We've got a watershed restoration group that wants to reseed eroded slopes nobody can plant on foot. They need a heavy-lift multirotor with a seed canister that scatters clay balls, 18 to 24 mm across, about 8 g each and 0.9 kg per litre as poured. Payload is 10 kg. Fully laden it should stay up at least 7 minutes, empty the canister within 5, and cover a strip 6 m wide from 5 m up. Seed has to stop on command and on a lost radio link. If one rotor dies, I don't want the aircraft dropping like a stone.

Crews are two people with a pickup. Keep take-off mass under 32 kg and the span over the rotor tips under 2.1 m. For transport it has to fit a space 1.1 m square and 1 m high with the propellers still on, and be set up without tools. One person should be able to fill it from a bucket without taking anything apart. They land on rough grass, so keep everything that hangs under the aircraft at least 50 mm off the ground. Expect showers, clay dust and 35 °C. They already own six-cell 16 Ah packs, 220 x 80 x 65 mm and 1.95 kg each, with QS8 plugs. Run it on two of them, at 44.4 V.

We'd build about 50 a year. We're a small machining and sheet-cutting shop: we can't lay up or cut carbon, and we won't have injection tools for a run this short. Repairs happen in the field, so a bent leg or a broken arm should come off with hand tools.

The designer's answer:

**1. What the flight asks**

At the 32 kg limit the rotors must hold 314 N. Three other loads matter: full thrust on one arm, a landing with sideways drift, and a full canister pressing on whatever meters the seed. 10 kg of balls fill 11 litres.

**2. Six rotors**

- I choose 22-inch propellers directly on outrunner motors. Each pair lifts 86 N, so six give 516 N, or 1.64 times the limit weight.
- Four rotors lose, because with one dead only an opposite pair can balance. With six, I idle the rotor opposite the dead one, and four still lift 344 N. Heading control is then doubtful.
- Eight rotors at the same 650 mm spacing would span 2.26 m, over the limit. Six span 1.86 m.

**3. Arms that fold down against a solid stop**

- Arms that swing sideways would pry at their pivots with all the lift. They would also leave the rotor axes 492 mm from the centre and the blade tips at least 566 mm out, which hardly goes into a 1.1 m square. I fold them down.
- Full thrust gives 86 N x 0.45 m = 39 N m at the pivot. A tongue on the arm presses up against an 11 x 8 mm bridge in the hinge block, about 24.5 mm from the pivot, with 1.6 kN. The bridge sees 1,580 N x 29.6 mm / 8 / 117 mm³ = 50 MPa.
- A 6 mm ball-lock pin only stops the arm from drooping. Its hole in the tongue is 0.3 mm wide of the pin, so lift stays on the bridge.
- Two disc springs press the dry flanges of the nylon pivot bushes with 2 kN. Two faces at a 6 mm radius and a friction of 0.25 to 0.4 give 6 to 9.6 N m, against about 3 N m from the arm's weight. An unpinned arm stays where it is left.
- The arm is 7075 tube, 30 x 1 mm. At the socket's mouth it carries 86 N x 371 mm / 639 mm³ = 50 MPa.
- Four arms fold 90 degrees. The two above the cage's braces stop at 71 degrees.

**4. A hub that works as a box**

Two 3 mm phenolic laminate plates stand 42 mm apart, with the hinge blocks between them. An arm's 41 N m at its block becomes 0.9 kN in each plate, about 230 N per M4 screw. A single thick plate would have to take that moment in bending. Tabbed 2 mm walls close the sides. The packs lie on top in a lipped tray.

**5. A cage the canister hangs in**

- Two hoops of 12 x 1.5 mm steel tube are welded to skids 800 mm apart. Four separate legs would each need a stiff root fitting; a hoop passes under the hub in one piece, held by two split clamps.
- The canister hangs from the same clamps by two sheet hangers, so its weight does not load the middle of the hub plate.
- There are no diagonals. A push along the skids bends the legs between their joints, and each lower brace, a 10 x 1 mm tube, takes one leg's share times about 0.30 m (half the leg lengths above and below it). Its 58 mm³ reach the yield of 355 MPa at 69 N a leg, or 0.9 g at 32 kg. On open ground the aircraft slides or tips first. A skid that catches in a rut can bend the cage.

**6. Metering balls that jam**

- A slide gate over the neck loses: its bore is 74 mm, three large balls wide, where balls can arch, and a closing gate cracks them.
- I use a pocket wheel with ten 29 mm pockets, each 1.2 large balls wide. It carries balls under a brush and a hood and drops them through the floor. A standing wheel shuts the seed off, so there is no separate gate.
- At 30 rpm five pockets pass each second. With one 8 g ball in each, that is 40 g/s.
- With all 98 N of seed on the wheel, a friction of 0.5 and a 50 mm radius, the drag is 2.5 N m. A 3 N m gear motor through 20 and 36 teeth gives 4.8 N m after losses.
- Below, four rising pipes of 59 mm bore spin at 700 rpm. Their ends move at 7.3 m/s. Throwing 40 g/s takes 0.04 x 0.1² x 73 = 0.03 N m, and the motor gives 0.2.
- The thrower's 8 mm shaft runs in two 608 bearings. A fixed column holds the lower one in line with the upper, and the wheel's tube turns round that column.

**7. Power, leads and electronics**

- The packs run in series through a 150 A fuse to a heavy copper board in the hub. Six rotors at full thrust would draw 6 x 43 = 258 A, over that fuse and a 15C pack's 240 A, so the total throttle must be capped. Pulling their plugs isolates the aircraft.
- Each arm has its own 60 A fuse, soldered to that board behind the arm's socket. Without it a shorted arm can blow the 150 A fuse and stop all six rotors. Full thrust draws 43 A, 72% of the small fuse's rating. A blown one means a soldering iron or a new board.
- Each arm's leads have a loose turn in the hub that gives 45 mm of slack; the fold draws 35.
- The flight controller and its tray, 95 g, sit on four gel mounts of 0.6 N/mm. They ring at 25 Hz, below the 57 Hz of the slowest hover.
- Hatches are gasketed, and the boards are varnished before they go in, with their contacts masked. The hub walls are not sealed, so the floor has drains.

**Making, at 50 a year**

- Hub plates, walls and hatches: routed laminate, flat, with cutter reliefs at the tabs.
- Hinge blocks, clamps, motor pods and drive plates: milled 6061. Round fittings are turned.
- Cage: tube bent or sawn, notched, TIG-welded in a jig, zinc-plated whole. Every closed tube has a vent.
- Canister: rotationally moulded polyethylene, with the mouth and neck trimmed afterwards.
- Deck and hangers: laser-cut 5052; the hangers are then bent.
- Pocket wheel, throat, thrower, drive case, pack tray and lead bushes: sintered PA12, which needs no tools.
- Bought: motors, propellers, speed controllers, gear motors, bearings, seals, connectors, electronics.

**Assembly and service**

1. Weld and plate the cage; push on the foam skid sleeves.
2. Build the hub floor with blocks and boards, and clamp it to the hoops from below.
3. Build each arm on the bench, hang it, set its springs, plug it in.
4. Fit the roof, pack tray, mast and hatches.
5. Build drive and meter as one cartridge, lower it into the canister, add the thrower from below.
6. Hang the canister, plug it in, hook on its elastic stays.
7. Fit the packs, check the senses of rotation, pull the packs' plugs, then fit the propellers.

An arm comes off at one shoulder screw, one pin and its plugs in the hub, which are reached by taking off the packs and their tray. Once the canister is down and the aerials are cut free of the legs, the cage unclamps from outside as one piece.

**Check against the brief**

- 10 kg of seed: met; about 16 litres for 11.
- Take-off mass under 32 kg: to be weighed. I estimate 17 kg empty with packs, 27 laden; laminate and aluminium may bring it nearer 29.
- Span under 2.1 m: met, 1.86 m.
- Transport space: met, 0.94 x 0.90 x 0.86 m in 1.1 x 1.1 x 1 m, with propellers parked and strapped.
- Set-up without tools: met; pins, straps and plugs work by hand.
- 7 minutes laden: to be tested. 80% of 16 Ah at an estimated 90 A gives 8.5 at 27 kg. At 29 kg about 100 A gives 7.7; at 32 kg 116 A gives 6.6, so above some 30.8 kg weight must come off.
- Empty within 5 minutes: to be tested. 10 kg at 40 g/s takes 4.2, but the rate falls as the level drops, and perhaps two dozen balls stay behind the hood, where a ramp must then shed them.
- 6 m strip: to be tested. A 1 s fall at 7.3 m/s reaches 7 m each way, without drag or downwash.
- Seed stop, on command and on a lost link: to be tested, also with the transmitter switched off; a few balls already under the hood may still drop. Are those allowed, or must a shutter close the outlet?
- One rotor out: to be tested. At 32 kg four rotors have an estimated 344 N for 314, but each draws about 37 A against its motor's steady 25; whether they bear that until it is down has to be worked out. Heading may not hold. If an arm shorts, its 60 A fuse should clear first: the heat that melts a fuse grows about with the square of its rating, so the 150 A one takes some (150 / 60)² = 6 times as much. Both data sheets must bear that out, and show that the small fuse can break the packs' short-circuit current. Then a shorted arm on the bench has to prove it.
- 50 mm clearance: met for the canister and thrower, 59 mm under the thrower's shaft and still 53 with the skids' foam pressed flat. Missed by the landing cage's own cross tubes, which run only 9 mm up and can catch on stones. They must be raised to leave 50 mm with the foam flat, and stay clear of the thrower, also while the canister is slid in over them. Raising them alone won't do: with 6 mm of foam to press flat their undersides belong at 56 mm, and the thrower's shaft slides in at 59, which leaves 3 mm for a 12 mm tube. Either the legs grow longer or the canister goes in another way; the cage's strength then has to be worked out again.
- Bucket filling: to be tested. The opening is 112 x 79 mm, but its open lid forms a chute that reaches only 33 mm beyond the hub plate, and the balls must spread round the drive case to the back. If it spills, the chute must be made longer.
- Their packs: met, two of 220 x 80 mm in a 222 x 162 mm tray, with QS8 sockets.
- Showers and dust: to be tested, because of the open hub sides; if the boards get wet, the sides must be sealed. 35 °C: not shown; the heat in motors, speed controllers and packs has to be calculated.
- Field repair: met with hand tools for an arm; a bent leg comes off only with the whole welded cage. Would you carry a spare cage, or must each leg unbolt, at the cost of more joints and weight?
- No carbon work or injection tools: met; the carbon propellers are bought, and the PA12 is sintered.

Weak spots still open: the cage without diagonals, which needs them or stouter lower braces against ruts, and a late ball that can be nipped and cracked at the meter's outlet, whose edge needs a soft lip.

The model that follows still has the low cross tubes. I won't release it for building until they are put right.

design.py (build123d, millimetres) builds the pieces and their assembly, and ends with product, the parts list, where each made piece names the folder of its shop programs. Its other words: bodies: what moves as one, the first standing still; joins: how the copies of a body hold; joints: a tree, each at 0 in the pose drawn; stops: copies that meet at the end of a range; couples: gears, screws, belts and cables; cables: drawn only; order: each copy with the way it comes from, and how far; show: about six seconds of the product at work; carries: the load of its use; yearly: how many are made in a year; spec: the ratings, loads, sizes and flows of such a product; drives: what moves each axis; tools: tool points with their payload; balances: it walks, flies, swims or balances. Part 1 of 4:

FILE: design.py
"""Folding-arm hexacopter with a seed-ball spreader. x runs along the hoops, y along the skids."""

import functools
import math

from build123d import *


# Landing cage
TRACK, SKID_L, SKID_D, SKID_WALL = 800, 880, 18, 1
SLEEVE_D, SLEEVE_BORE, SLEEVE_L, SLEEVE_END = 30, 17, 310, 450
SLEEVE_RIBS, GROOVE_R, GROOVE_DEPTH, SEAM_DEPTH = 10, 6, 1.2, 2.5
HOOP_D, HOOP_WALL, HOOP_Y, HOOP_Z, HOOP_BEND, LEAN = 12, 1.5, 110, 640, 60, 18.5  # the laden aircraft slides or tips before this wall yields
TIE_D, TIE_WALL, TIE_Y, BRACE_D, BRACE_WALL, BRACE_ZS = 12, 0.8, 90, 10, 1, (210, 580)
TIE_SHORT, BRACE_SHORT = 7, 4  # a notched end stops so far from the axis that it meets
VENT_D, VENT_IN = 3, 40
CLAMP_X, CLAMP_T, CLAMP_W, CLAMP_GAP, CLAMP_PITCH, CAP_H, HANG_DROP = 96, 12, 32, 0.5, 22, 19, 14
HOLDER_Z, HOLDER_L, HOLDER_W, TIE_PITCH, CABLE_TIE, AERIAL_D, AERIAL_L, AERIAL_OFF = 475, 80, 17, 56, (2.5, 1), 6, 70, 11
CORD_D, HOOK_WIRE, HOOK_R, HOOK_L, EYE_R, EYE_RING, EYE_WIRE, EYE_OUT = 5, 3, 7, 60, 135, 5.5, 3, 8

# Hub
ARMS, ARM_Z, HUB_GAP, PLATE_T, HUB_FLAT = 6, 672, 42, 3, 178
WALL_FLAT, WALL_T, WALL_L, TAB_W, TAB_PITCH, TAB_RELIEF, TAB_PLAY = 172, 2, 150, 16, 90, 2.4, 0.2
HATCH_D, HATCH_RING, RING_GROOVE = 140, (143, 2), (2.7, 1.5)  # the power board comes out through it; an O-ring under the pack tray seals it
HATCH, HATCH_WAY, HATCH_R, HATCH_Y, HATCH_PITCH = (120, 72), (104, 56), 10, 124, (106, 58)  # over the flight controller and over the radio
GASKET_T, GASKET_SET, BROACH_HOLE, DRAIN_PCD = 1, 0.8, 4.2, 160
SPACER_D, SPACER_THREAD, RISER_L = 6, 8, 5
SPACERS = [(0, 77), (0, -77), (100, 38), (100, -38), (-144, 38), (-144, -38)]
POSTS = [(20, 25), (-20, 25), (-20, -25), (20, -25)]
POWER_R, POWER_T, SOCKET_R, POLE_PITCH, POLE_HOLE, LEAD_HOLE = 64, 2, 48, 7.2, 2.7, 4.4
TERMINAL_D, TERMINAL_H, LUG, LUG_BARREL, LUG_ANGLE = 12, 10, (26, 11, 2), (6.8, 4.8, 9), 30  # ring terminal 10 mm2, M6
XT60, XT60_PLUG_L = (17, 16, 8.4), 15  # AMASS XT60PW
ARM_FUSE, ARM_FUSE_IN = (6, 12, 5), 8  # it lies across the arm, so far inward from its socket's place
SIGNAL_PLUG, MAIN_PAD, FEED_PLUG, LOOM_PLUG, PLUG_H = (52, 19), (38, 21), (-36, 24), (0, 42), 7  # on the power board
TRAY, TRAY_R, TRAY_Y, TRAY_PITCH, DAMPER_D, DAMPER_WAIST = (96, 56), 6, 122, (84, 42), 12, 8  # 95 g on four gel mounts: 25 Hz, under the rotors' 57
PILOT, PILOT_PITCH = (70, 44, 15), 50
MODULE, MODULE_PITCH, RADIO_Y, REGULATOR_R, REGULATOR_ANGLE = (56, 34, 15), 44, -122, 128, 150
STATUS, STATUS_PITCH = (32, 32, 7), 22
OUTLET, OUTLET_D, COAX_HOLE, COAX_D = (114, 76), 16, (78, -88), 8  # GX16 panel socket
PACK, PACK_X, PACK_GAP, PAD, PAD_XS = (220, 80, 65), -22, 1, (30, 146, 3), (-116, -54, -2, 72)
PACK_TRAY_T, PACK_LIP, PACK_PLAY, TRAY_EAR = 3, 12, 1, 12
STRAP_W, STRAP_T, STRAP_PITCH, STRAP_SLOT = 25, 1.5, 128, (28, 2.5)
INLET, QS8, QS8_EARS, QS8_POLES, QS8_PIN, QS8_PLUG_H, QS8_NOSE = (130, 45), (15.5, 36), 47, 18, 8, 30, (12, 32, 9)  # QS8 socket in its panel flange
FUSE, FUSE_X, FUSE_PITCH, FUSE_POLES = (56, 24, 20), 106, 16, 40  # covered holder for a MIDI fuse
MAST_Y, MAST_D, MAST_WALL, MAST_L = 112, 6, 1, 138  # with its receiver it rings at about 42 Hz, under the rotors' 57 in the lightest hover
FOOT_D, FOOT_T, FOOT_POST, FOOT_H, FOOT_PCD, FOOT_SEAT, FOOT_SET = 36, 3, 14, 18, 26, 14, 11
MAST_WAY, MAST_WAY_D, MAST_WAY_BORE, MAST_LEAD = (30, 136), 12, 8, 3  # the receiver's plug passes the grommet, and silicone then seals the lead in it
PUCK_D, PUCK_H = 54, 12

# Arm, measured along it from the hub's centre and up from the tube's axis
BLOCK_IN, BLOCK_OUT, BLOCK_W, SLOT_W, SLOT_IN, SLOT_R, CHANNEL_W, BRIDGE_L = 165, 230, 39.6, 29.6, 185, 6.5, 21, 11
BRAKE_D, BRAKE_L, DISC_SPRING, DISC_SET, PIVOT_WASHER = 16, 5.4, (8.2, 0.9, 0.35), 0.26, (6.4, 12, 1.6)  # DIN 2093 A 16
BRAKE_SEAT = BRAKE_D + 0.1  # over its flats: the friction sleeve is drawn hexagon bar, and slides in a broached hexagon
BLOCK_SCREWS, BLOCK_THREAD = [(x, y) for x in (170, 182) for y in (-15, 15)], 11
PIVOT_X, PIVOT_DROP, PIVOT_D, PIVOT_L, LOCK_X, LOCK_D, FOLD = 200, 10, 8, 40, 221, 6, 90  # ISO 7379 shoulder screw
TONGUE_W, TONGUE_TOP, HEEL_R, CREST_R, WIRE_WAY, WIRE_UP = 27.2, 13, 8, 2, 14, 4
GUARD_WALL, GUARD_PLAY = 0.9, 0.3  # of the bushes that leads pass through
COLLAR_X, COLLAR_D, COLLAR_L, COLLAR_DEPTH, COLLAR_RUN, BOND, CROSS_BOLTS = 233, 36, 46, 42, 1, 0.05, (247, 269)
CRUSH_D, GUARD_L, GUARD_T = 7, 44, 1.2  # sleeves that take the cross bolts' pull, and the guard that keeps the leads off them
TUBE_D, TUBE_WALL, TUBE_END, ROTOR_R = 30, 1, 588, 650
POD_CORNERS = [(-98, 22.5, 5), (-66, 22.5, 20), (-22, 37, 40), (22, 37, 30), (41, 17, 10)]  # about the rotor's axis
POD_UP, POD_DOWN, POD_GAP, POD_WALL, POD_DECK, POD_FLOOR, POD_EDGE, POD_ROOM = 18.5, 17.5, 0.5, 1.8, 3, 1.5, 3, -62
POD_SCREWS, POD_THREAD, POD_EAR, POD_STEP = [(x, y) for x in (-91, -73) for y in (-18.5, 18.5)], 10, 7.5, 15.5
DOWEL_X, DOWEL_D, DOWEL_L, PHASE_X, PHASE_SLOT, POD_VENT = -80, 3, 6, -24, (16, 6), 10
ESC, ESC_X, ESC_PITCH = (58, 32, 13), -5, 40
BULLET, BULLET_PIN, BLADE_STRAP, BLADE_STRAP_X = (5.5, 14), (4, 6), (16, 2), -112
LAMP, LAMP_WAIST, LAMP_PLAY = (9, 28, 14), (20, 9), 0.3
POD_DRAIN, POD_DRAIN_X = 6, -55  # rain that comes in through the motor leaves here, beside the controller's plugs
MOTOR_D, MOTOR_H, MOTOR_FOOT, MOTOR_FOOT_T, MOTOR_PCD, MOTOR_SHAFT, MOTOR_BORE = 70, 35, 64, 6, 32, 10, 22
STATOR_D, STATOR_H, STATOR_Z, STATOR_TEETH, STEM_D, STEM_H, BEARING_W, MAGNETS = 62, 15, 9, 24, 26, 25, 6, 28
PROP_HUB, PROP_HUB_H, PROP_PCD, PROP_CAP_T = 36, 12, 23, 2.5
BLADE = [(12, 22, 9, 6), (30, 26, 7, 18), (55, 40, 5.5, 22), (85, 48, 4.5, 18), (130, 46, 3.8, 13),
         (180, 38, 3, 9.5), (230, 28, 2.2, 7.5), (262, 19, 1.6, 6.5), (279, 8, 1, 6)]  # radius, chord, thickness, pitch angle
PROP_ANGLES = (-10, 100, 105, 60, 40, -44)

# Hopper and its hangers
HOPPER_D, HOPPER_WALL, HOPPER_TOP, CONE_TOP, CONE_END, NECK_D, NECK_END = 300, 3, 530, 264, 158, 80, 142
BAND_Z, BAND_OUT, BLANK_Z, BLANK_R = 502, 1.5, 278, 47
MOUTH_D, RIM_R, RIM_NUT, RIM_HEAD, RIM_GASKET = 248, 134, 6, 1, (250, 286, 1.5)
HANGER_T, HANGER_W, HANGER_FOOT, HANGER_BAR, HANGER_SILL, HANGER_RAIL, HANGER_BOLT_X, HANGER_BOLT_Y = 2.5, 234, 24, 14, 14, 42, 81, 52
HANGER_FLANGE, FLANGE_ZS = 14, (8, 82)  # returned along each post
DECK_D, DECK_T, FILLER_W, FILLER_BACK, FILLER_R = 290, 1.5, 112, -43, 122  # the filler is over three of the largest balls wide
FRAME_WALL, FRAME_H, FRAME_EAR, SILL, FRAME_SCREW, CATCH, MAGNET = 3, 8, (10, 3), (17, 1.5), (64, -84), (63, -52), (6, 3)
LID_T, LID_PLAY, LID_AXIS, LID_OPEN, KNUCKLE, LID_PIN, CHEEK, LID_REST = 2.5, 0.5, (-130.5, 11), 155, (8, 5.5), (3, 12), (2, 28), (15, 40, 14)
TAIL_HOLE, TAIL_D, TAIL_H, TAIL_EAR, TAIL_PITCH, TAIL_RING, GLAND_X = 38, 50, 8, 4, 60, (42, 2), 40

# Spreader drive
CASE, CASE_R, CASE_WALL, CASE_FLOOR_Z, CASE_FLOOR_T, LUG_PITCH, CASE_LUG, WEEP = (148, 68), 12, 2, 337, 2.5, 36, (13, 16), (-62, 2)
SEAL_D, SEAL_W, SEAL_GRIP, PILLARS, PILLAR_D, INSERT_L = 35, 7, 0.25, (120, 57), 10, 6  # DIN 3760: the seal is made so much over its seat
SENSOR_X, SENSOR_D, SENSOR_L, SENSOR_NUT, SENSOR_BOSS, SENSOR_WAY = 54, 12, 40, (18, 6), (26, 10), 16  # flush in the case's floor, it looks down on the seed
DRIVE_Z, DRIVE_T, DRIVE_PLAY, HOUSING_D, HOUSING_H, HOUSING_SPIGOT, HOUSING_PCD = 384, 3, 1, 36, 18, 20, 29
MOTOR_PLATE, MOTOR_POSTS, MOTOR_POST_L = (38, 56), (26, 46), 50
GEAR_PLATE_T, GEAR_POSTS, GEAR_POST_L, THRUST_BUSH, THRUST_T = 4, (60, 50), 35, (26, 7, 34), 2
GEAR_PLATE_CORNERS = [(-56, 10, 8), (-35, 31, 5), (36, 31, 5)]
GEARBOX_D, GEARBOX_PCD, GEARBOX_BOSS, CAN_L, OUTPUT_L, FLAT_L, FAST_BOX, SLOW_BOX = 36, 28, 22, 57, 20, 15, 26.5, 39.5
ENCODER_D, ENCODER_L, ENCODER_PLUG = 32, 14, (15, 9, 5)
GEAR_MODULE, BACKLASH, PINION_TEETH, WHEEL_TEETH = 1.5, 0.12, 20, 36
WHEEL_FACE, WHEEL_HUB, PINION_HUB, END_PLAY = 8, (34, 9), (20, 13), 0.5
SHAFT_D, SHAFT_TOP, SHAFT_END, SHAFT_THREAD, GROOVE, CLIP_T, DRIVE_PIN = 8, 416, 59, 16, (7.6, 0.9), 0.8, (3, 16)
SHAFT_SLIDE, SHAFT_SEAT_Z = 0.03, 390  # below the upper bearing's seat the shaft is so much smaller, and slides in the lower one
RACE_D, RACE_W, RACE_RING, TOP_RACE_Z, COUPLING, COUPLING_PITCH = 22, 7, 12.5, 394, (19, 25), 16  # bearing 608-2RS
RACE_IN, BORE_GROOVE, BORE_CLIP_T = 3, (23, 1.1), 1  # DIN 472
COLUMN, STIRRER_TUBE, BUSH, PINION_BUSH, FLANGE_T, FLAT_DEPTH = (14, 9), (22, 16), (14, 16, 12, 22), (12, 14, 9, 20), 1, 0.6
CONTROL, CONTROL_T, CONTROL_Z, CONTROL_PITCH, STANDOFF_L = (60, 120), 1.6, 460, (38, 100), 8
CONTROL_PLUGS = {"supply": (0, 44), "thrower": (-24, -20), "stirrer": (24, -20), "sensor": (0, -52)}

# Meter and thrower, for seed balls of 18 to 24
THROAT_Z, THROAT_T, THROAT_WALL, THROAT_R, FUNNEL_SLOPE, OUTLET_ANGLE, OUTLET_IN = 210, 3, 2.5, 113, 12, 100, 34
THROAT_RIBS, THROAT_RIB, LIP_R, LIP_T = (70, 115, 160, 200, 245, 290), 8, 123.5, 1.5
METER_R, METER_H, METER_T, METER_GAP, METER_PLAY = 77, 20, 4, 2.5, 1.5  # the pocket wheel, with its gaps to the throat's floor and wall
POCKETS, POCKET_D, POCKET_R, POCKET_LEAD = 10, 29, 58, 2.5  # a pocket is 1.2 of the largest ball wide and one ball deep
METER_HUB, METER_HEAD, METER_BOSS, STIRRER_Z = 68, 324, (34, 14), 240  # the hub ends so close under the case that no ball gets in between
HOOD_AT, HOOD_ANGLE, HOOD_RS, HOOD_MOUTH, HOOD_SLOPE, LINTEL = 180, 130, (37, 98.5, 112), 46, 10, (10, 16)  # radii: inside, at its ends, at its back
BRUSH_L, BRUSH_T, BRUSH_GAP, BRUSH_BACK, BRUSH_PITCH = 59, 6, 5, (7, 6, 2), 36
CARRIER_FLANGE, CARRIER_D, CARRIER_L, CARRIER_PCD, CARRIER_SPIGOT, CARRIER_LIP = (44, 10), 28, 21, 35, (24, 15), (12, 1.5)
THROWER_Z, PIPE_D, PIPE_L, PIPE_RISE, PIPE_WALL, PIPES, THROWER_ANGLE = 104, 64, 100, 8, 2.5, 4, -22
THROWER_COLLAR, THROWER_BOSS, NUT_SEAT, PIN_SLOT = (90, 44), (26, 38), (18, 32), 4

# Metric fasteners
PITCH = {3: 0.5, 4: 0.7, 6: 1, 8: 1.25}
CLEAR = {3: 3.4, 4: 4.5}
SINK_D = 6.9  # ISO 10642 M3
CLINCH_HOLE, BOARD_HOLE, FLANGE_BUSH = {3: 4.2, 4: 5.4}, 3.2, (8, 10, 5.5, 15)
BUSH_SEAT, PIVOT_SEAT, PINION_SEAT = (bush[1] - 0.03 for bush in (BUSH, FLANGE_BUSH, PINION_BUSH))  # bushes press in, and their flanges keep them
THRUST_SEAT, RACE_SEAT, DOWEL_SEAT = THRUST_BUSH[0] - 0.1, RACE_D - 0.015, DOWEL_D - 0.02  # outer rings and dowels press in
LOCK_EYE = LOCK_D + 0.3  # in the tongue: the bridge takes the lift, and the pin still goes in when pivot and bridge are 0.1 off
PIVOT_HOLE, LOCK_HOLE, PINION_BORE, BOLT_HOLE, SPIGOT_FIT = PIVOT_D + 0.03, LOCK_D + 0.05, SHAFT_D + 0.02, 4.2, 0.08  # bolts, pins and spigots slip in
SHAFT_FIT = 0.05  # what comes off a tube, sleeve or shaft that slides into a hub or runs in a bush
COLUMN_SEAT, CRUSH_HOLE = COLUMN[0] - SHAFT_FIT - 0.05, CRUSH_D + 0.1  # the column presses into the bearing housing


def sin(angle):
    return math.sin(math.radians(angle))


def cos(angle):
    return math.cos(math.radians(angle))


def tan(angle):
    return math.tan(math.radians(angle))


def polar(radius, angle):
    return radius * cos(angle), radius * sin(angle)


def turned(point, angle):
    return point[0] * cos(angle) - point[1] * sin(angle), point[0] * sin(angle) + point[1] * cos(angle)


def circle_of(diameter, count, first=0, centre=(0, 0)):
    return [(centre[0] + x, centre[1] + y) for x, y in (polar(diameter / 2, first + 360 * k / count) for k in range(count))]


def grid(pitch, centre=(0, 0)):
    return [(centre[0] + i * pitch[0] / 2, centre[1] + j * pitch[1] / 2) for i, j in ((1, 1), (-1, 1), (-1, -1), (1, -1))]


def leg_x(z):
    return TRACK / 2 - (z - SKID_Z) * tan(LEAN)


def cone_z(radius):
    """Height of the hopper's outer cone at a radius."""
    return CONE_END + (radius - NECK_D / 2) * tan(CONE_SLOPE)


def funnel_z(radius):
    """Height of the throat's funnel at a radius."""
    return METER_TOP + 0.5 + (radius - THROAT_BORE) * tan(FUNNEL_SLOPE)


SIDES = (1, -1)
SKID_Z = SLEEVE_D / 2
ARM_ANGLES = [360 / ARMS * k for k in range(ARMS)]
WALL_ANGLES = [angle - 90 for angle in ARM_ANGLES]
FLOOR_Z, CEILING_Z = ARM_Z - HUB_GAP / 2, ARM_Z + HUB_GAP / 2
BELLY_Z, ROOF_Z = FLOOR_Z - PLATE_T, CEILING_Z + PLATE_T
PLATE_END = PIVOT_X - HEEL_R  # the folded arm stops on the lower plate's edge
POWER_Z = FLOOR_Z + RISER_L
POST_L = ROOF_Z - POWER_Z - POWER_T
PAD_Z, HATCH_Z = ROOF_Z + PACK_TRAY_T, ROOF_Z + GASKET_SET
PACK_Z, PACK_Y = PAD_Z + PAD[2], (PACK[1] + PACK_GAP) / 2
PACK_ROOM = (PACK[0] + 2 * PACK_PLAY, 2 * (PACK[1] + PACK_GAP))
STRAP_XS, STRAP_Y = [PACK_X - s * STRAP_PITCH / 2 for s in SIDES], PACK_Y + PACK[1] / 2
CLAMPS = grid((2 * CLAMP_X + CLAMP_T, 2 * HOOP_Y))
SADDLES, SADDLE_H, SADDLE_L = grid((2 * CLAMP_X, 2 * HOOP_Y)), BELLY_Z - HOOP_Z, 2 * CLAMP_T
CLAMP_SCREWS = [(x, y + s * CLAMP_PITCH / 2) for x, y in CLAMPS for s in SIDES]
SADDLE_SCREWS = [(x - math.copysign(CLAMP_T, x), y) for x, y in CLAMP_SCREWS]
TUBE_START = COLLAR_X + COLLAR_L - COLLAR_DEPTH
SLOT_SHIFT = (SLOT_W - TONGUE_W) / 2 - FLANGE_T  # the slot's play lies all on the side of the friction sleeve
DISC_RISE = DISC_SPRING[2] - DISC_SET
BRAKE_Y = -TONGUE_W / 2 - FLANGE_T - BRAKE_L  # the sleeve's outer face
GUARD_X, GUARD_Z = TUBE_START + 1, CRUSH_D / 2 + GUARD_PLAY + GUARD_T  # where the guard begins, and the top of its shelf
POD_NOSE, LAMP_NOTCH = POD_CORNERS[-1][0], [side + LAMP_PLAY for side in LAMP_WAIST]
CONE_SLOPE = math.degrees(math.atan2(CONE_TOP - CONE_END, (HOPPER_D - NECK_D) / 2))
DECK_Z = HOPPER_TOP + RIM_HEAD
DECK_TOP = DECK_Z + DECK_T
HANGER_H = HOOP_Z - HANG_DROP - DECK_TOP  # up to its screws
HANGER_RIM_Y = math.sqrt(RIM_R**2 - HANGER_BOLT_X**2)
RIM_HOLES = grid((2 * HANGER_BOLT_X, 2 * HANGER_RIM_Y)) + circle_of(2 * RIM_R, 4)
HANGER_BOLTS = grid((2 * HANGER_BOLT_X, 2 * HANGER_BOLT_Y))
GEAR_CENTRES, GEAR_RATIO = GEAR_MODULE * (PINION_TEETH + WHEEL_TEETH) / 2, WHEEL_TEETH / PINION_TEETH
LEDGE_Z = DRIVE_Z - DRIVE_T
GEAR_PLATE_TOP = LEDGE_Z - GEAR_POST_L
WHEEL_TOP = GEAR_PLATE_TOP + THRUST_T + WHEEL_HUB[1] + WHEEL_FACE  # the stirrer's wheel stands on the thrust bush
HOUSING_TAIL = DRIVE_Z - WHEEL_TOP - FLANGE_T - END_PLAY  # and the bearing housing keeps it from rising
JOURNAL_L = WHEEL_TOP - WHEEL_FACE - (GEAR_PLATE_TOP + FLANGE_T - PINION_BUSH[2])
CASE_END, CASE_BOTTOM = CASE[0] / 2, CASE_FLOOR_Z - CASE_FLOOR_T
THROAT_BORE, METER_TOP, CARRIER_Z = METER_R + METER_PLAY, THROAT_Z + METER_GAP + METER_H, THROAT_Z - THROAT_T
LINTEL_Z = METER_TOP + HOOD_MOUTH
STIRRER_SCREW_Z, SCREW_SEAT = METER_HEAD - METER_BOSS[1] / 2, STIRRER_TUBE[1] / 2 + 8.5  # an M3x8 ends 0.5 short of the tube's bore
LOW_RACE_Z = CARRIER_Z - CARRIER_L + RACE_IN
COLUMN_END, COLUMN_TOP = LOW_RACE_Z + RACE_W + CARRIER_LIP[1], TOP_RACE_Z - 2
COLUMN_FLAT_ZS = (CARRIER_Z - CARRIER_FLANGE[1] / 2 + 0.5, DRIVE_Z + 3.5)
PIN_Z = THROWER_Z - PIN_SLOT + DRIVE_PIN[0] / 2

UP, DOWN = (Align.CENTER, Align.CENTER, Align.MIN), (Align.CENTER, Align.CENTER, Align.MAX)
CUT = Mode.SUBTRACT


def facing(point, way):
    """A place whose z axis points that way."""
    return Plane(point, z_dir=way).location


def on_cone(radius, angle):
    """A place on the hopper's cone, z pointing out of the wall."""
    return Rot(0, 0, angle) * Pos(radius, 0, cone_z(radius)) * Rot(0, 180 - CONE_SLOPE, 0)


def rounded(corners):
    """A sketch of a polygon whose corners (x, y, radius) are rounded."""
    with BuildSketch() as sketch:
        Polygon(*[corner[:2] for corner in corners], align=None)
        for x, y, radius in corners:
            if radius:
                fillet(sketch.vertices().sort_by_distance((x, y, 0))[0], radius)
    return sketch.sketch


def both_sides(corners):
    """The corners of an outline that is symmetric about x, from those of its upper half."""
    return [(x, -y, r) for x, y, r in corners] + corners[::-1]


def box_corners(size, radius, centre=(0, 0)):
    return [(x, y, radius) for x, y in grid(size[:2], centre)]


def drill(places, diameter, depth):
    """Holes that run down the z axis of each place."""
    with Locations(*places):
        Cylinder(diameter / 2, depth, align=DOWN, mode=CUT)


def tap(places, thread, depth):
    """Blind tapped holes, drilled three pitches deeper than the thread."""
    drill(places, thread, depth)
    drill(places, thread - PITCH[thread], depth + 3 * PITCH[thread])


def at_height(points, z, way=1):
    return [facing((x, y, z), (0, 0, way)) for x, y in points]


def ends(part):
    """The edges of a piece's lowest and highest faces."""
    levels = part.edges().group_by(Axis.Z)
    return levels[0] + levels[-1]


def rims(part, *diameters):
    """The round edges of these diameters on a piece's lowest and highest faces."""
    return [e for e in ends(part).filter_by(GeomType.CIRCLE) if any(abs(2 * e.radius - d) < 0.001 for d in diameters)]


# Landing cage: TIG-welded, zinc-plated as one, then waxed inside through the vents

def make_hoop():
    drop = HOOP_Z - SKID_Z
    foot = (TRACK / 2 - TIE_SHORT * sin(LEAN), TIE_SHORT * cos(LEAN) - drop)
    with BuildPart() as hoop:
        with BuildLine(Plane.XZ) as path:
            FilletPolyline((-foot[0], foot[1]), (-leg_x(HOOP_Z), 0), (leg_x(HOOP_Z), 0), foot, radius=HOOP_BEND)
        with BuildSketch(Plane(path.wire() @ 0, z_dir=path.wire() % 0)):
            Circle(HOOP_D / 2)
            Circle(HOOP_D / 2 - HOOP_WALL, mode=CUT)
        sweep(path=path.wire())
        drill([facing((s * TRACK / 2, HOOP_D, -drop), (0, 1, 0)) for s in SIDES], SKID_D, 2 * HOOP_D)  # notches for the skids
        drill([facing((0, HOOP_D / 2, 0), (0, 1, 0))], VENT_D, HOOP_D / 2)
    return hoop.part


def make_tube(diameter, wall, length):
    with BuildPart() as tube:
        with BuildSketch():
            Circle(diameter / 2)
            Circle(diameter / 2 - wall, mode=CUT)
        extrude(amount=length)
    return tube.part


def make_notched_tube(diameter, wall, span, notch, short):
    """A tube along x, notched for two others that stand along z, a span apart."""
    with BuildPart() as tube:
        with BuildSketch(Plane.YZ):
            Circle(diameter / 2)
            Circle(diameter / 2 - wall, mode=CUT)
        extrude(amount=span / 2 - short, both=True)
        drill([(s * span / 2, 0, diameter) for s in SIDES], notch, 2 * diameter)
        drill([(span / 2 - VENT_IN, 0, diameter / 2)], VENT_D, diameter / 2)
    return tube.part


def make_skid():
    return make_tube(SKID_D, SKID_WALL, SKID_L)


def make_tie_tube():
    return make_notched_tube(TIE_D, TIE_WALL, TRACK, SKID_D, TIE_SHORT)


def make_brace():
    return make_notched_tube(BRACE_D, BRACE_WALL, 2 * HOOP_Y, HOOP_D, BRACE_SHORT)


def make_skid_sleeve():
    with BuildPart() as sleeve:
        add(make_tube(SLEEVE_D, (SLEEVE_D - SLEEVE_BORE) / 2, SLEEVE_L))
        fillet(rims(sleeve, SLEEVE_D), 2)
        for k in range(1, SLEEVE_RIBS):  # grooves between the ribs; the middle one is the seam
            with Locations((0, 0, SLEEVE_L * k / SLEEVE_RIBS)):
                Torus(SLEEVE_D / 2 + GROOVE_R - (SEAM_DEPTH if 2 * k == SLEEVE_RIBS else GROOVE_DEPTH), GROOVE_R, mode=CUT)
    return sleeve.part


def clamp_corners(height):
    return [(-CLAMP_W / 2, CLAMP_GAP / 2, 0), (CLAMP_W / 2, CLAMP_GAP / 2, 0), (CLAMP_W / 2, height, 1), (-CLAMP_W / 2, height, 1)]


def make_clamp_half(height, length):
    """Half of a hoop clamp. The tube runs along z, and y points away from the split."""
    with BuildPart() as half:
        with BuildSketch():
            add(rounded(clamp_corners(height)))
            Circle(HOOP_D / 2, mode=CUT)
        extrude(amount=length)
    return half.part


SADDLE_HOLES = [(x, SADDLE_H, z) for x, z in grid((CLAMP_PITCH, CLAMP_T), (0, SADDLE_L / 2))]


def make_hoop_saddle():
    """One pair of its holes holds it to the hub, and the other takes the cap's screws, so the cage comes off from outside."""
    with BuildPart() as saddle:
        add(make_clamp_half(SADDLE_H, SADDLE_L))
        drill([facing(point, (0, 1, 0)) for point in SADDLE_HOLES], 4, SADDLE_H)
    return saddle.part


def make_hoop_cap():
    with BuildPart() as cap:
        add(make_clamp_half(CAP_H, CLAMP_T))
        drill([facing((s * CLAMP_PITCH / 2, CAP_H, CLAMP_T / 2), (0, 1, 0)) for s in SIDES], CLEAR[4], CAP_H)
        drill([(0, HANG_DROP, CLAMP_T)], 4, CLAMP_T)
    return cap.part


def holder_corners(more=0):
    back, nose, half = -HOOP_D / 2 - more, AERIAL_OFF + AERIAL_D / 2 + 2 + more, HOLDER_W / 2 + more
    return both_sides([(back, half, 1.5 + more), (nose, half, half - 0.5)])


def make_aerial_holder():
    with BuildPart() as holder:
        with BuildSketch():
            add(rounded(holder_corners()))
            Circle(HOOP_D / 2, mode=CUT)
            Polygon((0, HOOP_D / 2), (-HOOP_D, HOOP_D / 2 + 0.6), (-HOOP_D, -HOOP_D / 2 - 0.6), (0, -HOOP_D / 2), align=None, mode=CUT)
        extrude(amount=HOLDER_L / 2, both=True)
        drill([(AERIAL_OFF, 0, HOLDER_L / 2)], AERIAL_D + 0.4, AERIAL_L)
        drill([(AERIAL_OFF, 0, HOLDER_L / 2)], AERIAL_D / 2, HOLDER_L)  # drain
    return holder.part


def make_cable_tie():
    with BuildPart() as tie:
        with BuildSketch():
            add(rounded(holder_corners(CABLE_TIE[1])))
            add(rounded(holder_corners()), mode=CUT)
        extrude(amount=CABLE_TIE[0] / 2, both=True)
        with Locations((0, HOLDER_W / 2 + 2, 0)):
            Box(4.5, 3.5, 4.5)
    return tie.part


def make_aerial():
    with BuildPart() as aerial:
        Cylinder(AERIAL_D / 2, AERIAL_L, align=DOWN)
        chamfer(ends(aerial), 0.5)
    return aerial.part


EYE_BAR = (on_cone(EYE_R, 0) * Pos(0, 0, EYE_OUT + EYE_RING)).position
STAY_WAY = Vector(leg_x(BRACE_ZS[0]), 0, BRACE_ZS[0]) - EYE_BAR


def make_eye_bolt():
    with BuildPart() as eye:
        Cylinder(2, 10, align=DOWN)
        Cylinder(4.5, 2, align=UP)
        with Locations(Location((0, 0, EYE_OUT), (0, 90, 0))):
            Torus(EYE_RING, EYE_WIRE / 2)
    return eye.part


def make_stay_hook():
    """Along x from the bar of the eye toward the brace."""
    middle = HOOK_R - (HOOK_WIRE + EYE_WIRE) / 2
    with BuildPart() as hook:
        with BuildLine(Plane.XZ) as path:
            Line((HOOK_L, 0), (HOOK_L * 0.6, 0))
            Spline((HOOK_L * 0.6, 0), (middle, -HOOK_R), tangents=[(-1, 0), (-1, 0)])
            ThreePointArc((middle, -HOOK_R), (middle - HOOK_R, 0), (middle, HOOK_R))
            Line((middle, HOOK_R), (middle + HOOK_R, HOOK_R))
        with BuildSketch(Plane.YZ.offset(HOOK_L)):
            Circle(HOOK_WIRE / 2)
        sweep(path=path.wire())
        with BuildSketch(Plane.YZ.offset(HOOK_L)):
            Circle(CORD_D / 2 + 1)
        extrude(amount=-HOOK_L / 4)  # coil round the cord's knot
    return hook.part


def make_stay_cord():
    loop = (BRACE_D + CORD_D) / 2
    with BuildPart() as cord:
        with BuildSketch(Plane.YZ.offset(HOOK_L)):
            Circle(CORD_D / 2 - 0.1)
        extrude(amount=STAY_WAY.length - HOOK_L - loop)
        with Locations(Location((STAY_WAY.length, 0, 0), (90, 0, 0))):
            Torus(loop, CORD_D / 2)
    return cord.part



def plate_corners():
    half = (HUB_FLAT - PLATE_END * cos(30)) / sin(30)
    return [(*turned((PLATE_END, s * half), angle), 3) for angle in ARM_ANGLES for s in (-1, 1)]


WALL_SLOT = (TAB_W + WALL_T + 2 * TAB_PLAY, WALL_T + TAB_PLAY)
WALL_SLOTS = [(turned((WALL_FLAT, s * TAB_PITCH / 2), angle), angle + 90) for angle in WALL_ANGLES for s in SIDES]
HATCH_SCREWS = [point for s in SIDES for point in grid(HATCH_PITCH, (0, s * HATCH_Y))]
BLOCK_HOLES = [turned(point, angle) for angle in ARM_ANGLES for point in BLOCK_SCREWS]
DAMPERS = grid(TRAY_PITCH, (0, TRAY_Y))
MODULE_SCREWS = [turned((reach, s * MODULE_PITCH / 2), angle) for reach, angle in ((-RADIO_Y, -90), (REGULATOR_R, REGULATOR_ANGLE)) for s in SIDES]
COAX_HOLES = [(s * COAX_HOLE[0], COAX_HOLE[1]) for s in SIDES]
INLETS = [(INLET[0], s * INLET[1]) for s in SIDES]
INLET_SCREWS = [(x, y + s * QS8_EARS / 2) for x, y in INLETS for s in SIDES]
INLET_WINDOW, INLET_R = (QS8[0] + 0.6, QS8[1] + 0.6), 2
FUSE_SCREWS, FUSE_LEADS = ([(FUSE_X, s * pitch / 2) for s in SIDES] for pitch in (FUSE_PITCH, FUSE_POLES))
FOOT_HOLES, FOOT_SCREWS, MAST_SOCKET = circle_of(FOOT_PCD, 3, 90), circle_of(FOOT_PCD, 3, 90, (0, MAST_Y)), MAST_D + 2 * BOND
MAIN_PADS = [(MAIN_PAD[0], s * MAIN_PAD[1]) for s in SIDES]
DRAINS = circle_of(DRAIN_PCD, 4, 45)
LOWER_HOLES = {CLEAR[4]: BLOCK_HOLES + SADDLE_SCREWS + DRAINS, CLEAR[3]: SPACERS + POSTS + DAMPERS + MODULE_SCREWS, COAX_D: COAX_HOLES, OUTLET_D + 0.2: [OUTLET]}
UPPER_HOLES = {CLEAR[4]: BLOCK_HOLES, CLEAR[3]: SPACERS + INLET_SCREWS + FUSE_SCREWS, BROACH_HOLE: HATCH_SCREWS, COAX_D: FUSE_LEADS}
HATCH_HOLES = {CLEAR[3]: grid(HATCH_PITCH)}
MAST_HATCH_HOLES = {CLEAR[3]: grid(HATCH_PITCH) + [(x, y - HATCH_Y) for x, y in FOOT_SCREWS], MAST_WAY_D: [(MAST_WAY[0], MAST_WAY[1] - HATCH_Y)]}
LAMP_WALL_HOLES = {CLEAR[3]: [(s * STATUS_PITCH / 2, 0) for s in SIDES], COAX_D: [(0, 0)]}
TRAY_HOLES = {CLEAR[3]: grid(TRAY_PITCH) + [(s * PILOT_PITCH / 2, 0) for s in SIDES]}


def make_sheet(corners, thickness, holes):
    with BuildPart() as sheet:
        with BuildSketch():
            add(rounded(corners))
            for diameter, points in holes.items():
                with Locations(*points):
                    Circle(diameter / 2, mode=CUT)
        extrude(amount=thickness)
    return sheet.part


def make_hub_plate(holes):
    with BuildPart() as plate:
        add(make_sheet(plate_corners(), PLATE_T, holes))
        with BuildSketch():
            with Locations(*[Location(point, angle) for point, angle in WALL_SLOTS]):
                SlotOverall(*WALL_SLOT)
        extrude(amount=PLATE_T, mode=CUT)
    return plate.part


def make_lower_plate():
    return make_hub_plate(LOWER_HOLES)


def make_upper_plate():
    with BuildPart() as plate:
        add(make_hub_plate(UPPER_HOLES))
        with BuildSketch():
            Circle(HATCH_D / 2)
            with Locations(*[(0, s * HATCH_Y) for s in SIDES]):
                RectangleRounded(*HATCH_WAY, HATCH_R)
            with Locations(*INLETS):
                RectangleRounded(*INLET_WINDOW, INLET_R)
        extrude(amount=PLATE_T, mode=CUT)
    return plate.part


def wall_corners():
    """A tab at each end of each long edge, with a relief for the cutter at its roots."""
    edge, tip, low = HUB_GAP / 2, HUB_GAP / 2 + PLATE_T - TAB_PLAY, HUB_GAP / 2 - TAB_RELIEF * 2 / 3
    side, radius = [(-WALL_L / 2, edge, 0)], TAB_RELIEF * 0.45
    for middle in (-TAB_PITCH / 2, TAB_PITCH / 2):
        a, b = middle - TAB_W / 2, middle + TAB_W / 2
        side += [(a - TAB_RELIEF, edge, 0), (a - TAB_RELIEF, low, radius), (a, low, radius), (a, tip, 0.5),
                 (b, tip, 0.5), (b, low, radius), (b + TAB_RELIEF, low, radius), (b + TAB_RELIEF, edge, 0)]
    return both_sides(side + [(WALL_L / 2, edge, 0)])


def make_hub_wall():
    return make_sheet(wall_corners(), WALL_T, {})


def make_lamp_wall():
    return make_sheet(wall_corners(), WALL_T, LAMP_WALL_HOLES)


def make_hatch():
    return make_sheet(box_corners(HATCH, TRAY_R), PLATE_T, HATCH_HOLES)


def make_mast_hatch():
    return make_sheet(box_corners(HATCH, TRAY_R), PLATE_T, MAST_HATCH_HOLES)


def make_hatch_gasket():
    with BuildPart() as gasket:
        add(make_sheet(box_corners(HATCH, TRAY_R), GASKET_T, HATCH_HOLES))
        with BuildSketch():
            RectangleRounded(*HATCH_WAY, HATCH_R)
        extrude(amount=GASKET_T, mode=CUT)
    return gasket.part


def ring_groove(ring):
    """A groove in the face z = 0 for an O-ring (bore, cord)."""
    add(make_tube(sum(ring) + RING_GROOVE[0], RING_GROOVE[0], RING_GROOVE[1]), mode=CUT)


def make_pack_tray():
    """Its lip bounds the packs on all sides and holds their straps, and its floor shuts the hatchway."""
    outside = [side + 2 * PACK_TRAY_T for side in PACK_ROOM]
    with BuildPart() as tray:
        with BuildSketch():
            with Locations((PACK_X, 0)):
                RectangleRounded(*outside, PACK_TRAY_T + 1)
        extrude(amount=PACK_TRAY_T + PACK_LIP)
        with BuildSketch():
            for (x, y), (other, _) in zip(SPACERS[2:4], SPACERS[4:]):
                SlotCenterPoint(((x + other) / 2, y), (x, y), TRAY_EAR)
        extrude(amount=PACK_TRAY_T)
        with BuildSketch(Plane.XY.offset(PACK_TRAY_T)):
            with Locations((PACK_X, 0)):
                RectangleRounded(*PACK_ROOM, 1)
        extrude(amount=PACK_LIP, mode=CUT)
        chamfer(tray.faces().sort_by(Axis.Z)[-1].inner_wires()[0].edges(), 0.8)
        with Locations(*[(x, 0, PACK_TRAY_T) for x in STRAP_XS]):
            Box(STRAP_SLOT[0], outside[1], STRAP_SLOT[1], align=UP, mode=CUT)
        ring_groove(HATCH_RING)
        drill(at_height(POSTS + SPACERS, PACK_TRAY_T), CLEAR[3], PACK_TRAY_T)
        with Locations(*at_height(POSTS + SPACERS, PACK_TRAY_T)):
            Cone(0, SINK_D / 2, SINK_D / 2, align=DOWN, mode=CUT)  # no head stands up under the packs
    return tray.part


def make_pilot_tray():
    return make_sheet(box_corners(TRAY, TRAY_R), WALL_T, TRAY_HOLES)


def make_pack_pad():
    return make_sheet(box_corners(PAD, 4), PAD[2], {})


def make_spacer(length):
    with BuildPart() as spacer:
        Cylinder(SPACER_D / 2, length, align=UP)
        chamfer(spacer.edges().filter_by(GeomType.CIRCLE), 0.3)
        tap([facing((0, 0, length), (0, 0, 1)), facing((0, 0, 0), (0, 0, -1))], 3, SPACER_THREAD)
    return spacer.part


def make_hub_spacer():
    return make_spacer(HUB_GAP)


def make_hatch_post():
    return make_spacer(POST_L)


def make_power_board():
    with BuildPart() as board:
        Cylinder(POWER_R, POWER_T, align=UP)
        drill(at_height(POSTS, POWER_T), BOARD_HOLE, POWER_T)
        drill(at_height(MAIN_PADS, POWER_T), LEAD_HOLE, POWER_T)
        drill(at_height([turned((SOCKET_R, s * POLE_PITCH / 2), angle) for angle in ARM_ANGLES for s in SIDES], POWER_T), POLE_HOLE, POWER_T)
    return board.part


def make_module(size, pitch, ribs=0):
    """A bought electronic unit in its case, with two tapped holes underneath."""
    with BuildPart() as module:
        Box(*size, align=UP)
        fillet(module.edges().filter_by(Axis.Z), 3)
        chamfer(module.edges().group_by(Axis.Z)[-1], 1)
        if ribs:
            with Locations((size[0] / 8, 0, size[2])):
                with GridLocations(0, size[1] / (ribs + 1), 1, ribs):
                    Box(size[0] / 2, 1.5, 3, mode=CUT)  # cooling grooves
        drill(at_height([(s * pitch / 2, 0) for s in SIDES], 0, -1), 3, 6)
    return module.part


def make_damper():
    with BuildPart() as damper:
        Cylinder(DAMPER_D / 2, DAMPER_D, align=UP)
        with Locations((0, 0, DAMPER_D / 2)):
            Torus(DAMPER_WAIST, DAMPER_WAIST / 2, mode=CUT)
        drill([facing((0, 0, DAMPER_D), (0, 0, 1)), facing((0, 0, 0), (0, 0, -1))], 3, 4)
    return damper.part


def make_main_terminal():
    with BuildPart() as terminal:
        Cylinder(TERMINAL_D / 2, TERMINAL_H, align=UP)
        Cylinder(LEAD_HOLE / 2 - 0.1, POWER_T + 1, align=DOWN)
        drill([(0, 0, TERMINAL_H)], 6, TERMINAL_H - 2)
    return terminal.part


def make_main_lug():
    (length, width, thick), (tube, bore, barrel) = LUG, LUG_BARREL
    mouth = Plane.YZ.offset(length - width / 2)
    with BuildPart() as lug:
        with BuildSketch():
            Circle(width / 2)
            with Locations(((length - width / 2) / 2, 0)):
                Rectangle(length - width / 2, tube - 2)
            Circle(PIVOT_WASHER[0] / 2, mode=CUT)
        extrude(amount=thick)
        with BuildSketch(mouth):
            with Locations((0, tube / 2)):
                Circle(tube / 2)
        extrude(amount=-barrel - 2)
        drill([facing(mouth.from_local_coords((0, tube / 2)), (1, 0, 0))], bore, barrel)
    return lug.part


def make_arm_socket():
    with BuildPart() as socket:
        with Locations((XT60[0] / 2 - 3, 0, 0)):
            Box(*XT60, align=UP)
        chamfer(socket.edges().filter_by(Axis.X).group_by(Axis.Y)[-1], 2)  # the key
        with BuildSketch(Plane.YZ.offset(XT60[0] - 3)):
            with Locations(*[(s * POLE_PITCH / 2, XT60[2] / 2) for s in SIDES]):
                Circle(1.75)
        extrude(amount=-8, mode=CUT)
    return socket.part


def make_arm_fuse():
    wide, length, high = ARM_FUSE
    with BuildPart() as fuse:
        with Locations((0, 0, 0.3)):
            Box(wide - 0.6, length - 1, high - 0.6, align=UP)
        with Locations(*[(0, s * (length - 3) / 2, 0) for s in SIDES]):
            Box(wide, 3, high, align=UP)  # end caps, soldered to the board
    return fuse.part


def make_arm_plug():
    with BuildPart() as plug:
        with Locations((XT60_PLUG_L / 2, 0, 0)):
            Box(XT60_PLUG_L, *XT60[1:], align=UP)
        chamfer(plug.edges().filter_by(Axis.X).group_by(Axis.Y)[-1], 2)
        with BuildSketch(Plane.YZ):
            with Locations(*[(s * POLE_PITCH / 2, XT60[2] / 2) for s in SIDES]):
                Circle(1.75)
        extrude(amount=-7.5)
    return plug.part


def make_pack():
    with BuildPart() as pack:
        Box(*PACK, align=UP)
        fillet(pack.edges().filter_by(Axis.X), 5)
        chamfer(pack.faces().filter_by(Axis.X).edges(), 2)
    return pack.part


def make_pack_strap():
    """It runs under the packs, out through the tray's lips and over the top."""
    high, lip = PAD[2] + PACK[2], PACK_ROOM[1] / 2 + PACK_TRAY_T

    def loop(more):
        half = [(lip + more, STRAP_T - more, more), (lip + more, PACK_LIP, 0), (STRAP_Y + more, high - 8, 0), (STRAP_Y + more, high + more, 5 + more)]
        return rounded(half + [(-y, z, r) for y, z, r in half[::-1]])

    with BuildPart() as strap:
        with BuildSketch(Plane.YZ):
            add(loop(STRAP_T))
            add(loop(0), mode=CUT)
            with Locations((0, high + STRAP_T * 1.5)):
                Rectangle(STRAP_Y, STRAP_T)  # the end, laid back on itself
        extrude(amount=STRAP_W / 2, both=True)
    return strap.part


def make_pack_socket():
    with BuildPart() as socket:
        with BuildSketch():
            RectangleRounded(QS8[0] + 5, QS8_EARS + 8, 3)
        extrude(amount=4)
        with BuildSketch():
            RectangleRounded(*QS8, 2)
        extrude(amount=-8)
        drill(at_height([(0, s * QS8_EARS / 2) for s in SIDES], 4), CLEAR[3], 4)
        with BuildSketch(Plane.XY.offset(4)):
            RectangleRounded(QS8_NOSE[0] + 0.2, QS8_NOSE[1] + 0.2, 2)
            with Locations(*[(0, s * QS8_POLES / 2) for s in SIDES]):
                Circle(QS8_PIN / 2, mode=CUT)  # the pins stand in a well, on the aircraft's side
        extrude(amount=-QS8_NOSE[2] - 0.5, mode=CUT)
    return socket.part


def make_pack_plug():
    with BuildPart() as plug:
        with BuildSketch():
            RectangleRounded(*QS8, 2)
        extrude(amount=QS8_PLUG_H)
        chamfer(plug.edges().group_by(Axis.Z)[-1], 1)
        with BuildSketch():
            RectangleRounded(*QS8_NOSE[:2], 2)
        extrude(amount=-QS8_NOSE[2])
        drill(at_height([(0, s * QS8_POLES / 2) for s in SIDES], -QS8_NOSE[2], -1), QS8_PIN, QS8_NOSE[2] + 1)  # the live sleeves lie sunk in the nose
    return plug.part


def make_outlet():
    with BuildPart() as outlet:
        Cylinder(OUTLET_D / 2, 11.5, align=UP)
        Cylinder(9.5, 2.5, align=DOWN)
        Cylinder(OUTLET_D / 2, 7.5, align=DOWN)
        drill([(0, 0, 11.5)], 13.2, 10.5)
    return outlet.part


def make_outlet_plug():
    with BuildPart() as plug:
        with BuildSketch(Plane.XZ):
            Polygon((0, 1.5), (6.45, 1.5), (6.45, 11.5), (OUTLET_D / 2, 11.5), (OUTLET_D / 2, 5.5), (9.5, 5.5), (9.5, 16), (8.5, 16),
                    (8.5, 28), (6, 32), (6, 40), (0, 40), align=None)
        revolve(axis=Axis.Z)
    return plug.part


def make_mast_foot():
    with BuildPart() as foot:
        Cylinder(FOOT_D / 2, FOOT_T, align=UP)
        Cylinder(FOOT_POST / 2, FOOT_H, align=UP)
        drill([(0, 0, FOOT_H)], MAST_SOCKET, FOOT_SEAT)
        drill([(0, 0, FOOT_H)], MAST_D - 2 * MAST_WALL, FOOT_H)
        chamfer(rims(foot, FOOT_POST, MAST_SOCKET), 0.3)
        drill(at_height(FOOT_HOLES, FOOT_T), CLEAR[3], FOOT_T)
        drill([facing((0, -FOOT_POST / 2, FOOT_SET), (0, -1, 0))], 3, FOOT_POST / 2)
    return foot.part


def make_mast():
    return make_tube(MAST_D, MAST_WALL, MAST_L)


def make_satellite_receiver():
    with BuildPart() as puck:
        Cylinder(PUCK_D / 2, PUCK_H, align=UP)
        fillet(puck.edges().sort_by(Axis.Z)[-1], 7)
        chamfer(puck.edges().sort_by(Axis.Z)[0], 2)
        drill(at_height(circle_of(FOOT_PCD, 3, -90), 0, -1), 3, 6)
    return puck.part


# Arms

def slot_corners():
    """The hinge block's slot, which runs on past its outer end."""
    return box_corners((BLOCK_OUT + 2 * SLOT_R - SLOT_IN, SLOT_W), SLOT_R, ((BLOCK_OUT + SLOT_IN) / 2 + SLOT_R, -SLOT_SHIFT))


def window_corners():
    return box_corners((BLOCK_OUT - BRIDGE_L - SLOT_IN, SLOT_W), SLOT_R, ((BLOCK_OUT - BRIDGE_L + SLOT_IN) / 2, -SLOT_SHIFT))


def block_corners():
    return box_corners((BLOCK_OUT - BLOCK_IN, BLOCK_W), 1, ((BLOCK_OUT + BLOCK_IN) / 2, 0))


def make_hinge_block():
    with BuildPart() as block:
        with BuildSketch():
            add(rounded(block_corners()))
            add(rounded(window_corners()), mode=CUT)
        extrude(amount=HUB_GAP / 2, both=True)
        with BuildSketch(Plane.XY.offset(TONGUE_TOP)):
            add(rounded(slot_corners()))
            Rectangle(2 * PIVOT_X, CHANNEL_W)  # way for the arm's leads
        extrude(amount=-HUB_GAP, mode=CUT)  # what is left at the outer end is the bridge that takes the lift
        for way in SIDES:
            tap(at_height(BLOCK_SCREWS, way * HUB_GAP / 2, way), 4, BLOCK_THREAD)
        drill([facing((PIVOT_X, BLOCK_W / 2, -PIVOT_DROP), (0, 1, 0))], PIVOT_HOLE, BLOCK_W)
        with BuildSketch(Plane.XZ):
            with Locations((PIVOT_X, -PIVOT_DROP)):
                RegularPolygon(BRAKE_SEAT / 2, 6, major_radius=False)  # keeps the friction sleeve from turning
        extrude(amount=BLOCK_W / 2, mode=CUT)
        drill([facing((LOCK_X, BLOCK_W / 2, -PIVOT_DROP), (0, 1, 0))], LOCK_HOLE, BLOCK_W)
    return block.part


def tongue_corners():
    """The root fitting's tongue, seen from the side."""
    heel, sole = PIVOT_X - HEEL_R, -PIVOT_DROP - HEEL_R
    return [(heel, sole, HEEL_R), (COLLAR_X, sole, 0), (COLLAR_X, TONGUE_TOP, 0), (heel, TONGUE_TOP, CREST_R)]


def make_root_fitting():
    with BuildPart() as fitting:
        with BuildSketch(Plane.XZ):
            add(rounded(tongue_corners()))
        extrude(amount=TONGUE_W / 2, both=True)
        with BuildSketch(Plane.YZ.offset(COLLAR_X)):
            Circle(COLLAR_D)
            Circle(COLLAR_D / 2, mode=CUT)
        extrude(amount=-COLLAR_RUN, mode=CUT)  # the turned collar runs on into the tongue's corners
        with BuildSketch(Plane.YZ.offset(COLLAR_X)):
            Circle(COLLAR_D / 2)
        extrude(amount=COLLAR_L)
        drill([facing((COLLAR_X + COLLAR_L, 0, 0), (1, 0, 0))], TUBE_D + 2 * BOND, COLLAR_DEPTH)
        chamfer(fitting.edges().group_by(Axis.X)[-1], 0.8)
        drill([facing((TUBE_START, 0, WIRE_UP), (1, 0, 0))], WIRE_WAY, TUBE_START)
        drill([facing((PIVOT_X, TONGUE_W / 2, -PIVOT_DROP), (0, 1, 0))], PIVOT_SEAT, TONGUE_W)
        drill([facing((LOCK_X, TONGUE_W / 2, -PIVOT_DROP), (0, 1, 0))], LOCK_EYE, TONGUE_W)
        drill([facing((x, COLLAR_D / 2, 0), (0, 1, 0)) for x in CROSS_BOLTS], CRUSH_HOLE, COLLAR_D)
    return fitting.part


def make_lead_bush():
    outside = WIRE_WAY - GUARD_PLAY
    with BuildPart() as bush:
        Cylinder(outside / 2, TUBE_START - PLATE_END, align=DOWN)
        Cylinder(WIRE_WAY / 2 + 1, FLANGE_T, align=UP)
        Hole(outside / 2 - GUARD_WALL)
        chamfer(rims(bush, outside - 2 * GUARD_WALL)[-1], 0.5)
    return bush.part

def make_friction_sleeve():
    """Slides in the block's cheek, and can't turn there. Two nested disc springs, set to 2 kN by the pivot's nut, press it on one bush's
    dry flange, and the other bush on the far cheek, so an arm stays where it is left."""
    with BuildPart() as sleeve:
        with BuildSketch():
            RegularPolygon(BRAKE_D / 2, 6, major_radius=False)
            Circle(PIVOT_HOLE / 2, mode=CUT)
        extrude(amount=BRAKE_L)
    return sleeve.part


def make_disc_spring():
    """As set."""
    bore, thick, _ = DISC_SPRING
    with BuildPart() as disc:
        with BuildSketch(Plane.XZ):
            Polygon((BRAKE_D / 2, 0), (BRAKE_D / 2, thick), (bore / 2, thick + DISC_RISE), (bore / 2, DISC_RISE), align=None)
        revolve(axis=Axis.Z)
    return disc.part


def make_crush_sleeve():
    with BuildPart() as sleeve:
        add(make_ring(BOLT_HOLE, (CRUSH_D, 0, COLLAR_D)))
        chamfer(rims(sleeve, CRUSH_D), 0.3)
    return sleeve.part


def make_lead_guard():
    """A liner for the tube's root, whose ramp and shelf lead the wires over the crush sleeves."""
    radius, foot, end = TUBE_D / 2 - TUBE_WALL - GUARD_PLAY / 2, WIRE_UP - WIRE_WAY / 2 + 1, GUARD_X + GUARD_L
    crest, mitre = GUARD_X + GUARD_Z - foot, GUARD_T * tan(22.5)
    with BuildPart() as guard:
        with BuildSketch(Plane.XZ):
            Polygon((GUARD_X, -radius), (GUARD_X + GUARD_T, -radius), (GUARD_X + GUARD_T, foot - mitre), (crest + mitre, GUARD_Z - GUARD_T),
                    (end, GUARD_Z - GUARD_T), (end, GUARD_Z), (crest, GUARD_Z), (GUARD_X, foot), align=None)
        extrude(amount=radius, both=True)
        with BuildSketch(Plane.YZ.offset(GUARD_X)):
            Circle(radius - GUARD_T / 2)
        extrude(amount=GUARD_L, mode=Mode.INTERSECT)
        with BuildSketch(Plane.YZ.offset(GUARD_X)):
            Circle(radius)
            Circle(radius - GUARD_T, mode=CUT)
        extrude(amount=GUARD_L)
        drill([facing((x, radius, 0), (0, 1, 0)) for x in CROSS_BOLTS], CRUSH_D + GUARD_PLAY, 2 * radius)
    return guard.part


def make_arm_tube():
    with BuildPart() as tube:
        with BuildSketch(Plane.YZ.offset(TUBE_START)):
            Circle(TUBE_D / 2)
            Circle(TUBE_D / 2 - TUBE_WALL, mode=CUT)
        extrude(amount=TUBE_END - TUBE_START)
        drill([facing((x, TUBE_D / 2, 0), (0, 1, 0)) for x in CROSS_BOLTS], CRUSH_HOLE, TUBE_D)
        drill([(ROTOR_R + DOWEL_X, 0, TUBE_D / 2)], DOWEL_D + 0.1, TUBE_D / 2)
    return tube.part


def make_pivot_screw():
    with BuildPart() as screw:
        Cylinder(6.5, 5.5, align=UP)
        chamfer(screw.edges().sort_by(Axis.Z)[-1], 0.5)
        Cylinder(PIVOT_D / 2, PIVOT_L, align=DOWN)
        Cylinder(3, PIVOT_L + 11, align=DOWN)
        key_socket(5.5, 4, 3.3)
    return screw.part


def make_lock_pin():
    with BuildPart() as pin:
        with Locations((0, 0, 2)):
            Cylinder(9, 13, align=UP)
        fillet(ends(pin), 1.5)
        Cylinder(5, 2, align=UP)
        Cylinder(3, 18.5, align=UP)  # button
        Cylinder(LOCK_D / 2, PIVOT_L + 7, align=DOWN)
        chamfer(pin.edges().sort_by(Axis.Z)[0], 0.9)
        drill([facing((s * LOCK_D / 2, 0, -PIVOT_L - 1.1), (s, 0, 0)) for s in SIDES], 2.2, 0.3)
    return pin.part


def room_corners():
    """The room in the pod: its outline less the wall, ahead of the clamp."""
    (a, b, _), (c, d, _) = POD_CORNERS[1:3]
    outline = [Vector(POD_ROOM - POD_WALL, b + (d - b) * (POD_ROOM - POD_WALL - a) / (c - a)), *[Vector(x, y) for x, y, _ in POD_CORNERS[2:]]]
    ring = [Vector(outline[0].X, 0), *outline, Vector(POD_NOSE, 0)]
    inward = [(q - p).normalized().cross(Vector(0, 0, 1)) for p, q in zip(ring, ring[1:])]
    spots = [p + (m + n) * (POD_WALL / (1 + m.dot(n))) for p, m, n in zip(outline, inward, inward[1:])]
    return both_sides([(p.X, p.Y, r) for p, r in zip(spots, [6, *[r - POD_WALL for _, _, r in POD_CORNERS[2:]]])])


def make_pod_half(height, skin, gap):
    """Half of the motor pod, with its split face down."""
    with BuildPart() as half:
        with BuildSketch(Plane.XY.offset(gap)):
            add(rounded(both_sides(POD_CORNERS)))
        extrude(amount=height - gap)
        fillet(half.edges().group_by(Axis.Z)[-1], POD_EDGE)
        with BuildSketch():
            add(rounded(room_corners()))
        extrude(amount=height - skin, mode=CUT)
        drill([facing((POD_ROOM + 5, 0, 0), (1, 0, 0))], TUBE_D, ROTOR_R)
        with Locations((POD_NOSE, 0, 0)):
            Box(4 * POD_WALL, *LAMP_NOTCH, mode=CUT)
    return half.part


MOTOR_SCREWS, POD_VENTS = circle_of(MOTOR_PCD, 4, 45), [(0, 0), *circle_of(-2 * PHASE_X, 4)[:2], (0, PHASE_X)]
ESC_SCREWS, PROP_SCREWS = [(ESC_X + s * ESC_PITCH / 2, 0) for s in SIDES], circle_of(PROP_PCD, 4, 45)


def step_corners(side):
    """Where the belly is cut down to a flange for the clamp screws."""
    return box_corners((40, 20), 4.5, (POD_CORNERS[1][0] - 20, side * (POD_STEP + 10)))


def make_motor_mount():
    with BuildPart() as mount:
        add(make_pod_half(POD_UP, POD_DECK, 0))
        tap(at_height(POD_SCREWS, 0, -1), 3, POD_THREAD)
        drill(at_height(MOTOR_SCREWS, POD_UP), CLEAR[4], POD_DECK)
        drill(at_height(POD_VENTS, POD_UP), POD_VENT, POD_DECK)
        drill([(DOWEL_X, 0, POD_UP)], DOWEL_SEAT, POD_UP)
        with BuildSketch(Plane.XY.offset(POD_UP)):
            with Locations((PHASE_X, 0)):
                SlotOverall(*PHASE_SLOT, rotation=90)
        extrude(amount=-POD_DECK, mode=CUT)
    return mount.part


def make_phase_bush():
    outside = [side - GUARD_PLAY for side in PHASE_SLOT]
    with BuildPart() as bush:
        with BuildSketch():
            SlotOverall(*outside, rotation=90)
        extrude(amount=POD_DECK)
        with BuildSketch():
            SlotOverall(*[side + 3 for side in PHASE_SLOT], rotation=90)
        extrude(amount=-FLANGE_T)
        with BuildSketch():
            SlotOverall(*[side - 2 * GUARD_WALL for side in outside], rotation=90)
        extrude(amount=POD_DECK, both=True, mode=CUT)
    return bush.part


def make_pod_belly():
    with BuildPart() as belly:
        add(make_pod_half(POD_DOWN, POD_FLOOR, POD_GAP))
        with BuildSketch(Plane.XY.offset(POD_EAR)):
            for side in SIDES:
                add(rounded(step_corners(side)))
        extrude(amount=POD_DOWN, mode=CUT)
        drill(at_height(POD_SCREWS + ESC_SCREWS, POD_DOWN), CLEAR[3], POD_DOWN)
        drill([(POD_DRAIN_X, 0, POD_DOWN)], POD_DRAIN, POD_FLOOR)
    return belly.part
